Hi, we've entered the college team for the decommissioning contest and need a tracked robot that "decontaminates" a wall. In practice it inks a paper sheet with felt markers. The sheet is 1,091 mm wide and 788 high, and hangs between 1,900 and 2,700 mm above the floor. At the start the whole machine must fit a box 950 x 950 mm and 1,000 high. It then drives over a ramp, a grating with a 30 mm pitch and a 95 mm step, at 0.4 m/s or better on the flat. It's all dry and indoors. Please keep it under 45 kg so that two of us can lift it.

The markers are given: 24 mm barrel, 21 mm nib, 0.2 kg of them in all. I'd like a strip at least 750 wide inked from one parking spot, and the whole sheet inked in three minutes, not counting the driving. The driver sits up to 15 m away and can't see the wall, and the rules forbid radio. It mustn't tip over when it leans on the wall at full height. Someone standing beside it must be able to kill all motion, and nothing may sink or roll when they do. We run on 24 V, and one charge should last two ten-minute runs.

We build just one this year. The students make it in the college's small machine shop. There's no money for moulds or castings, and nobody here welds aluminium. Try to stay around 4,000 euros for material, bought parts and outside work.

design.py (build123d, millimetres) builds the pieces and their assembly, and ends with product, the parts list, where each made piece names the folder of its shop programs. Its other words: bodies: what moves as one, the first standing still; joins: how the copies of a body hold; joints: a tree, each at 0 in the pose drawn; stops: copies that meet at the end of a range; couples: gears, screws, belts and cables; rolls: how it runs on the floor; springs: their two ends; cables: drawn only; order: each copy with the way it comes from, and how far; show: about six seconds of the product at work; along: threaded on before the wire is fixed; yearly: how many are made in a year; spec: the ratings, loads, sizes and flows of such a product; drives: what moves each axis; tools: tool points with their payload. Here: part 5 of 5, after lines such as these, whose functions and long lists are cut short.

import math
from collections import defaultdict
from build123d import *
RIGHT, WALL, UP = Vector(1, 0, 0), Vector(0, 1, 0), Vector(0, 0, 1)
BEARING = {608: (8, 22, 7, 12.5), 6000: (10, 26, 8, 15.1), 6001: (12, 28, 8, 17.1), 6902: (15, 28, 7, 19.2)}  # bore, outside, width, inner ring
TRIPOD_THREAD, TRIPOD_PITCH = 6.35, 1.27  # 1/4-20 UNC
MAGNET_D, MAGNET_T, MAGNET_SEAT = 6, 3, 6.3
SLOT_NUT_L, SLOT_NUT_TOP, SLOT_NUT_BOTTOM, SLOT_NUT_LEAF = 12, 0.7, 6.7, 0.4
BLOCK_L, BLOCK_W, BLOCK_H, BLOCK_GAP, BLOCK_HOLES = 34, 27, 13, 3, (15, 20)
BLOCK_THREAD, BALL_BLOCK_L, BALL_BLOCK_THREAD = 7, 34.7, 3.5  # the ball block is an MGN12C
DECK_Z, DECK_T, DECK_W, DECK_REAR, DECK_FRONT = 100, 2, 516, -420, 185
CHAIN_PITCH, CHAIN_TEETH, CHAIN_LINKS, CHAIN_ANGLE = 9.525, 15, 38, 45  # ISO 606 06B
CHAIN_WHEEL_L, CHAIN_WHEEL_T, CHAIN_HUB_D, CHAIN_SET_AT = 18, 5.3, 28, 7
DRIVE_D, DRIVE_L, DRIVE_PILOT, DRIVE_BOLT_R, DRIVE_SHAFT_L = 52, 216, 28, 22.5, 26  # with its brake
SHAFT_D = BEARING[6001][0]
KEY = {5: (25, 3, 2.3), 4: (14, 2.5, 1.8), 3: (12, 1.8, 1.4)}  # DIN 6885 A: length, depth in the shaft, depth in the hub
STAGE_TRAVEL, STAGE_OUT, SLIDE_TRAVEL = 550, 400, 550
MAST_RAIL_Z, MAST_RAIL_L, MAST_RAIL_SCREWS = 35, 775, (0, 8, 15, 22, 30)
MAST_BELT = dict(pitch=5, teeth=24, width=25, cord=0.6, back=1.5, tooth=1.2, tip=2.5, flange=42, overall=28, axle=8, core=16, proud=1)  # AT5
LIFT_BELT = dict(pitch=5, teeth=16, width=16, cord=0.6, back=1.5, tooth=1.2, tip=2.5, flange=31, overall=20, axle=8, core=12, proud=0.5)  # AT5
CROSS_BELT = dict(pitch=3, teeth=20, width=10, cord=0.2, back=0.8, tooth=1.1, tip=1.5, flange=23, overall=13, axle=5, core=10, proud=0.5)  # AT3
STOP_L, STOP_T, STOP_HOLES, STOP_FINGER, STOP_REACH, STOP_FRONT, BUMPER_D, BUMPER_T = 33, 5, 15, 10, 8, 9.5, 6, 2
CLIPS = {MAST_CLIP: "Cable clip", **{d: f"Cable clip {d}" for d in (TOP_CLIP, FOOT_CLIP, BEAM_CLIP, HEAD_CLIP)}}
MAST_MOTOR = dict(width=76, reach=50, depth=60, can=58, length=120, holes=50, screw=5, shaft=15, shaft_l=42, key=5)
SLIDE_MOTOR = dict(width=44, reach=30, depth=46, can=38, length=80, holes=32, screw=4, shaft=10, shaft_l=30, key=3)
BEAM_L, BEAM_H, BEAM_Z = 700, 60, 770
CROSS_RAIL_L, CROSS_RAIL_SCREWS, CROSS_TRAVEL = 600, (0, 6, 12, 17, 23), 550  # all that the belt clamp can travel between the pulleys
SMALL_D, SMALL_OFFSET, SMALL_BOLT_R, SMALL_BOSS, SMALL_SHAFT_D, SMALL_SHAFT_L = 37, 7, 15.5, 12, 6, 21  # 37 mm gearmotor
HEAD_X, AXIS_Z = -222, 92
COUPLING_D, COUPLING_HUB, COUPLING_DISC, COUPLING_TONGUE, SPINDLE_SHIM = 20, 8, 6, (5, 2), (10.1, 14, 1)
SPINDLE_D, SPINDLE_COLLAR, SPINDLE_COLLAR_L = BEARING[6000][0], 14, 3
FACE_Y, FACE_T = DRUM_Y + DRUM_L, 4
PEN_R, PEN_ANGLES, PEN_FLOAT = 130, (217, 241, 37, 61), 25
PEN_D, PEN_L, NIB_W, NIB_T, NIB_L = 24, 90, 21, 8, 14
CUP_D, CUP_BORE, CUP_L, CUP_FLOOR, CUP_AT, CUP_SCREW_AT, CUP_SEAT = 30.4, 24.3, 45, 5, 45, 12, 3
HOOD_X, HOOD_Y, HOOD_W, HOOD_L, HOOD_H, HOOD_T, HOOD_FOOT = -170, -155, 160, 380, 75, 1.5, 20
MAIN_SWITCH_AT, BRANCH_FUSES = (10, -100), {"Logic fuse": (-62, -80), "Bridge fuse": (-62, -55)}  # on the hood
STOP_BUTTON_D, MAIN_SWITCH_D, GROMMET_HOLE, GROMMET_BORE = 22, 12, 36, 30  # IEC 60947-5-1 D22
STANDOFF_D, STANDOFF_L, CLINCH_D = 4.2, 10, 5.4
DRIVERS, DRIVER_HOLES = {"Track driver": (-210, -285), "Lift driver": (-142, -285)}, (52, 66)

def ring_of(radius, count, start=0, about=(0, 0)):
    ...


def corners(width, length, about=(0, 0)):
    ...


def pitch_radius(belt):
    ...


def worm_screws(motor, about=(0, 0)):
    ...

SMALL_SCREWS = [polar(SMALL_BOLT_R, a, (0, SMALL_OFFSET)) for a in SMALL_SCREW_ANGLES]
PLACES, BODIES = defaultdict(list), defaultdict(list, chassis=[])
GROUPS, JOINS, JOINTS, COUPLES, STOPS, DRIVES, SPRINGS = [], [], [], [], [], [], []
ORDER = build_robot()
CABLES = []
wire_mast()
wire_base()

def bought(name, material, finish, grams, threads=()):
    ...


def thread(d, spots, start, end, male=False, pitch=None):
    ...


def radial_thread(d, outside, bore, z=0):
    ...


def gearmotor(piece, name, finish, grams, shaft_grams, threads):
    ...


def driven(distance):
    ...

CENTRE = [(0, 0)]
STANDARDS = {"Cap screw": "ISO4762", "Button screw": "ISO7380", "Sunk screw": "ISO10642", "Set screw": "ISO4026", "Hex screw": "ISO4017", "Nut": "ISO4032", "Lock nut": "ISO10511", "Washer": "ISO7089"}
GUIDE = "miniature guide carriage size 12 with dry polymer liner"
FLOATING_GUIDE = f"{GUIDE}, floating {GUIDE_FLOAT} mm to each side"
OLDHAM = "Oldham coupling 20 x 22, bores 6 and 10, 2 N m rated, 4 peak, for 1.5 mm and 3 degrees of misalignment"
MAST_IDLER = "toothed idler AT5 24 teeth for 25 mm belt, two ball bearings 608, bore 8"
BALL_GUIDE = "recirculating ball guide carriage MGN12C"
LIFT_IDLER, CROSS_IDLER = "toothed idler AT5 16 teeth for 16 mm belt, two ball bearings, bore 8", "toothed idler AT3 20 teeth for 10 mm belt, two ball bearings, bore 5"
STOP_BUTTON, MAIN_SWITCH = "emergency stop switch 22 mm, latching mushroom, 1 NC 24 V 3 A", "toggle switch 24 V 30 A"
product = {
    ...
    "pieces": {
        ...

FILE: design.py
        **{name: {"bought": f"{STANDARDS[name.rpartition(' ')[0]]} {name.split()[-1]}"} for name in PLACES if name.rpartition(" ")[0] in STANDARDS},
        **{f"Bearing {number} {ring} ring": {"bought": f"BEARING {number}"} for number in BEARING for ring in ("inner", "outer")},
        **{f"Slot nut M{d}": bought(f"slot nut M{d} with spring leaf for 8 mm slot, 30 series", "steel", "zinc steel", 5, thread(d, CENTRE, -SLOT_NUT_TOP, -SLOT_NUT_BOTTOM)) for d in (3, 5)},
        **{f"Key {w}x{KEY[w][0]}": bought(f"parallel key DIN 6885 A {w} x {w} x {KEY[w][0]}", "steel", "steel", round(w * w * KEY[w][0] * 0.0074, 1)) for w in KEY},
        "Clinch nut M4": {"bought": "CLINCH M4"},
        "Standoff M3": {"bought": f"STANDOFF M3x{STANDOFF_L}"},
        "Standoff M2.5": {"bought": f"STANDOFF M2.5x{STANDOFF_L}"},
        "Insert M4": {"bought": "INSERT M4x6"},
        "Magnet": {"bought": f"MAGNET {MAGNET_D}x{MAGNET_T}"},
        "Bumper": {"bought": f"FOOT {BUMPER_D}x{BUMPER_T}"},
        "Hub washer": bought("wide washer 4.3 x 16 x 1.5", "steel", "zinc steel", 2),
        "Axle washer": bought("wide washer ISO 7093 M6", "steel", "zinc steel", 2.8),
        "Spindle shim": bought("shim ring 10 x 14 x 1", "steel", "steel", 0.6),
        "Coupling": bought(OLDHAM, "acetal (POM)", "black plastic", 2),
        **{f"Coupling {end} hub": bought(OLDHAM, "aluminium", "aluminium", 6, radial_thread(4, COUPLING_D / 2, bore, COUPLING_HUB / 2)) for end, bore in (("motor", SMALL_SHAFT_D), ("spindle", SPINDLE_D))},
        "Wide washer": bought("wide washer ISO 7093 M4", "steel", "zinc steel", 1),
        "Camera screw": bought("knurled camera screw 1/4-20 x 3/8", "steel", "blackened steel", 7, thread(TRIPOD_THREAD, CENTRE, 0, -9.5, True, TRIPOD_PITCH)),
        "Thumb screw": bought("knurled thumb screw M4 x 8", "steel", "blackened steel", 12, thread(4, CENTRE, 0, -8, True)),
        "Track": bought("endless corded rubber track 60 wide, 64 pitches of 30, with centre drive lugs", "rubber", "black rubber", 1120),
        "Chain": bought(f"roller chain 06B-1, {CHAIN_LINKS} links", "steel", "blackened steel", 145),
        "Chain wheel": bought("chain sprocket 06B-1, 15 teeth, bore 12 with keyway", "steel", "steel", 100, radial_thread(3, CHAIN_HUB_D / 2, SHAFT_D, CHAIN_SET_AT)),
        "Mast rail": bought(f"miniature guide rail size 12 x {MAST_RAIL_L}, hard anodised", "aluminium", "#8d9094 paint", 155),
        "Cross rail": bought(f"hardened guide rail MGN12 x {CROSS_RAIL_L}", "steel", "steel", 390),
        "Guide block": bought(GUIDE, "zinc", "black paint", 31, thread(3, corners(*BLOCK_HOLES), BLOCK_H, BLOCK_H - BLOCK_THREAD)),
        "Ball block": bought(BALL_GUIDE, "steel", "blackened steel", 31, thread(3, corners(*BLOCK_HOLES), BLOCK_H, BLOCK_H - BALL_BLOCK_THREAD)),
        "Ball block ends": bought(BALL_GUIDE, "acetal (POM)", "#d8c230 plastic", 3),
        "Guide liner": bought(GUIDE, "acetal (POM)", "#d8c230 plastic", 3),
        "Floating block": bought(FLOATING_GUIDE, "zinc", "black paint", 31, thread(3, corners(*BLOCK_HOLES), BLOCK_H, BLOCK_H - BLOCK_THREAD)),
        "Floating liner": bought(FLOATING_GUIDE, "acetal (POM)", "#d8c230 plastic", 3),
        "Mast belt": bought("timing belt AT5 x 1540, 25 wide, steel-corded polyurethane", "rubber", "black rubber", 130),
        "Lift belt": bought("timing belt AT5 x 1540, 16 wide, steel-corded polyurethane", "rubber", "black rubber", 85),
        "Cross belt": bought("timing belt AT3 x 1260, 10 wide, steel-corded polyurethane", "rubber", "black rubber", 28),
        "Mast pulley": bought("timing pulley AT5 24 teeth for 25 mm belt, bore 15 with keyway", "aluminium", "aluminium", 62, radial_thread(3, pitch_radius(MAST_BELT) - 2, MAST_MOTOR["shaft"])),
        "Lift pulley": bought("timing pulley AT5 16 teeth for 16 mm belt, bore 10 with keyway", "aluminium", "aluminium", 20, radial_thread(3, pitch_radius(LIFT_BELT) - 2, SLIDE_MOTOR["shaft"])),
        "Cross pulley": bought("timing pulley AT3 20 teeth for 10 mm belt, bore 6", "aluminium", "black paint", 8, radial_thread(3, pitch_radius(CROSS_BELT) - 1.5, SMALL_SHAFT_D)),
        "Mast idler": bought(MAST_IDLER, "aluminium", "aluminium", 62),
        "Mast idler core": bought(MAST_IDLER, "steel", "steel", 16),
        "Lift idler": bought(LIFT_IDLER, "aluminium", "aluminium", 20),
        "Lift idler core": bought(LIFT_IDLER, "steel", "steel", 6),
        "Cross idler": bought(CROSS_IDLER, "aluminium", "black paint", 7),
        "Cross idler core": bought(CROSS_IDLER, "steel", "steel", 4),
        **gearmotor("Drive motor", "planetary gear motor 24 V 100 W, 70:1, 57 rpm, with encoder and spring-applied brake 24 V 8 W, 0.2 N m at the motor", "dark grey paint", 1620, 50, thread(5, ring_of(DRIVE_BOLT_R, 4, 45), 0, -10)),
        **gearmotor("Mast motor", "self-locking worm gear motor 24 V 100 W, 150:1, 20 rpm, 14.3 N m, with encoder", "dark grey paint", 1600, 80, thread(MAST_MOTOR["screw"], worm_screws(MAST_MOTOR), 0, -10)),
        **gearmotor("Slide motor", "self-locking worm gear motor 24 V 40 W, 60:1, 75 rpm, with encoder", "zinc steel", 520, 30, thread(SLIDE_MOTOR["screw"], worm_screws(SLIDE_MOTOR), 0, -10)),
        **gearmotor("Cross motor", "37 mm gear motor 24 V 15 W, 30:1, 150 rpm, with encoder", "zinc steel", 195, 10, thread(3, SMALL_SCREWS, 0, -7)),
        **gearmotor("Disc motor", "37 mm gear motor 24 V 15 W, 100:1, 60 rpm", "zinc steel", 180, 10, thread(3, SMALL_SCREWS, 0, -7)),
        "Pen": bought("marker pen with 21 mm felt nib", "PP", "#3c3a48 plastic", 45),
        "End cap": bought("end cap for 30 x 30 profile", "PA6", "black plastic", 2),
        "Slot clip": bought("cable clip for 8 mm slot", "PA6", "black plastic", 0.3),
        **{name: bought(f"nylon P-clip {d}", "PA6", "black plastic", 1) for d, name in CLIPS.items()},
        **{name: bought("cable tie 2.5 mm", "PA6", "black plastic", 0.2) for name in ("Bundle tie", "Pair tie")},
        "Cable tie": bought("cable tie 3 mm", "PA6", "black plastic", 0.3),
        "Head camera": bought("USB webcam 5 V 1 W with tilting foot", "ABS", "black plastic", 75, thread(TRIPOD_THREAD, CENTRE, 0, 8, pitch=TRIPOD_PITCH)),
        "Drive camera": bought("USB camera 5 V 1 W, wide angle", "ABS", "black plastic", 40, thread(TRIPOD_THREAD, CENTRE, 0, 8, pitch=TRIPOD_PITCH)),
        "USB coupling": bought("USB type A plug and socket", "PVC", "black plastic", 15),
        "Range sensor": bought("infrared range sensor 5 V 0.2 W, 100 to 800 mm", "ABS", "black plastic", 4),
        "Reed switch": bought("magnetic reed sensor, normally closed, 24 V 0.25 A", "ABS", "black plastic", 4),
        "Battery": bought("lithium iron phosphate battery 24 V 150 Wh 30 A with protection board, thermistor, XT60 socket and charging socket", "ABS", "#23448c plastic", 1200),
        "Battery plug": bought("keyed plug XT60, 30 A", "PA6", "yellow plastic", 5),
        "Fuse holder": bought("blade fuse holder with 30 A fuse", "PA6", "black plastic", 25),
        **{name: bought(f"panel fuse holder 5 x 20 with {amps} A fuse", "PA6", "black plastic", 6, thread(MAIN_SWITCH_D, CENTRE, 0, -11, True, 0.75)) for name, amps in zip(BRANCH_FUSES, (3.15, 5))},
        "Distribution block": bought("two-pole distribution block 40 A, 5 and 4 ways", "PA6", "grey plastic", 30),
        "Fuse nut": bought("panel nut M12 x 0.75", "steel", "chrome", 1, thread(MAIN_SWITCH_D, CENTRE, 0, 2.5, pitch=0.75)),
        "Relay": bought("power relay 24 V coil, 40 A contact", "PA6", "black plastic", 35),
        "Converter": bought("step-down converter 24 V to 5 V 5 A, potted", "aluminium", "dark grey paint", 45),
        **{name: bought("two-channel motor driver 24 V 2 x 12 A, 25 A peak, settable current limits, serial input, with heat sink", "aluminium", "dark grey paint", 65) for name in DRIVERS},
        "Computer": bought("single-board computer Raspberry Pi 4, 5 V 6 W, with heat sink", "FR4", "green plastic", 50),
        "Tether reel": bought("spring-return reel with slip ring and 20 m of slim network cable", "ABS", "#d9822b plastic", 750),
        "Stop button body": bought(STOP_BUTTON, "PA6", "yellow plastic", 25, thread(STOP_BUTTON_D, CENTRE, 0, -12, True, 1)),
        "Stop button": bought(STOP_BUTTON, "PA6", "red plastic", 10),
        "Stop button nut": bought("panel nut M22 x 1", "PA6", "black plastic", 2, thread(STOP_BUTTON_D, CENTRE, 0, 5, pitch=1)),
        "Main switch": bought(MAIN_SWITCH, "PA6", "black plastic", 25, thread(MAIN_SWITCH_D, CENTRE, 9.5, -HOOD_T, True, 0.75)),
        "Switch lever": bought(MAIN_SWITCH, "steel", "chrome", 4),
        "Main switch nut": bought("panel nut M12 x 0.75", "steel", "chrome", 1, thread(MAIN_SWITCH_D, CENTRE, 0, 2.5, pitch=0.75)),
        "Grommet": bought("slit rubber grommet 30 x 36", "rubber", "black rubber", 3),
    },
    "bodies": dict(BODIES),
    "joins": JOINS,
    "joints": JOINTS,
    "stops": STOPS,
    "couples": COUPLES,
    "springs": SPRINGS,
    "drives": DRIVES,
    "tools": [{"on": "Disc face-1", "at": [HEAD_X, FACE_Y + FACE_T + CUP_AT + CUP_FLOOR + PEN_L, DECK_Z + 3 * STAGE_OUT + BEAM_Z + AXIS_Z], "payload_kg": 0.2}],
    # Rails
    #   +24V: battery 24 V 30 A -> XT60 plug -> 30 A fuse -> main switch; 4 mm leads; feeds the relay, and through a 3.15 A fuse and 2 mm leads the converter and the control board's logic. The battery is charged in place, by its own socket.
    #   VM: motor bus, 24 V 26 A peak, behind the 40 A relay; from the distribution block, where each lead has its own terminal, 4 mm leads to the track and lift drivers, a 5 A fuse and 3 mm leads on to the control board, whose suppressor diode takes what the motors feed back.
    #   5 V 5 A: converter -> computer -> three USB cameras. 5 V 1 A on the control board: controller and range sensors. 3.3 V: encoders and reed switches.
    # Motors; the two worm gears lock themselves, the crawlers have brakes, and there is no fan
    #   left and right crawler, 4.2 A, 7 A peak: track driver; two 3 mm leads each. With the mast off its lower switch they only creep.
    #   mast, 5.3 A, limited to 6.4: lift driver; two 3 mm leads of 1.5 mm2.
    #   vertical slide, 1.7 A, limited to 2.4: lift driver; a 4 mm twin cable of 0.75 mm2, down the mast's loops.
    #   cross slide, 0.6 A, limited to 1.6: bridge U2; a red 3 mm twin cable of 0.34 mm2, along the beam and down the mast to the socket "cross".
    #   disc, 0.6 A, limited to 1: bridge U3; the red and black pair that arches from the head, down the mast to "disc".
    # Sensors; no signal shares a cable with a motor, and each encoder and switch line has an RC filter on the board
    #   mast, vertical slide and cross slide: encoder and two reed switches each, by a screened 3 mm cable to its "signals" socket. Each switch is normally closed and has its own input, so a broken wire stops the axis.
    #   crawler encoders: screened 3 mm cables to "left encoder" and "right encoder". Each also has two cores for the crawler's brake, which the board feeds from VM, and only while the relay's coil draws current.
    #   range sensors: 2.5 mm cables to "left range" and "right range". Cameras and controller: USB to the computer. Operator: the tether on its reel.
    # The stop button on the mast lies in series with the relay's coil (two 2 mm leads; socket "relay", switched by Q1) and cuts VM to all six motors.
    "cables": CABLES,
    "order": GROUPS + ORDER,
    "rolls": {"along": list(WALL), "wheels": []},
    "show": [
        {"move": {"mast": -300, **driven(-400)}, "seconds": 1.2},
        {"move": {"mast": 0, **driven(0)}, "seconds": 1.3},
        {"move": {"disc": 140, **{f"pen {n + 1}": -PEN_FLOAT / 2 for n in range(len(PEN_ANGLES))}}, "seconds": 0.4},
        {"move": {"cross slide": 490, "disc": 600}, "seconds": 1.3, "steady": True},
        {"move": {"vertical slide": -300, "disc": 960}, "seconds": 1, "steady": True},
        {"move": {"cross slide": -50, "disc": 1420}, "seconds": 1.3, "steady": True},
    ],
    "spec": {"grams": 35000, "volts": 24},
}
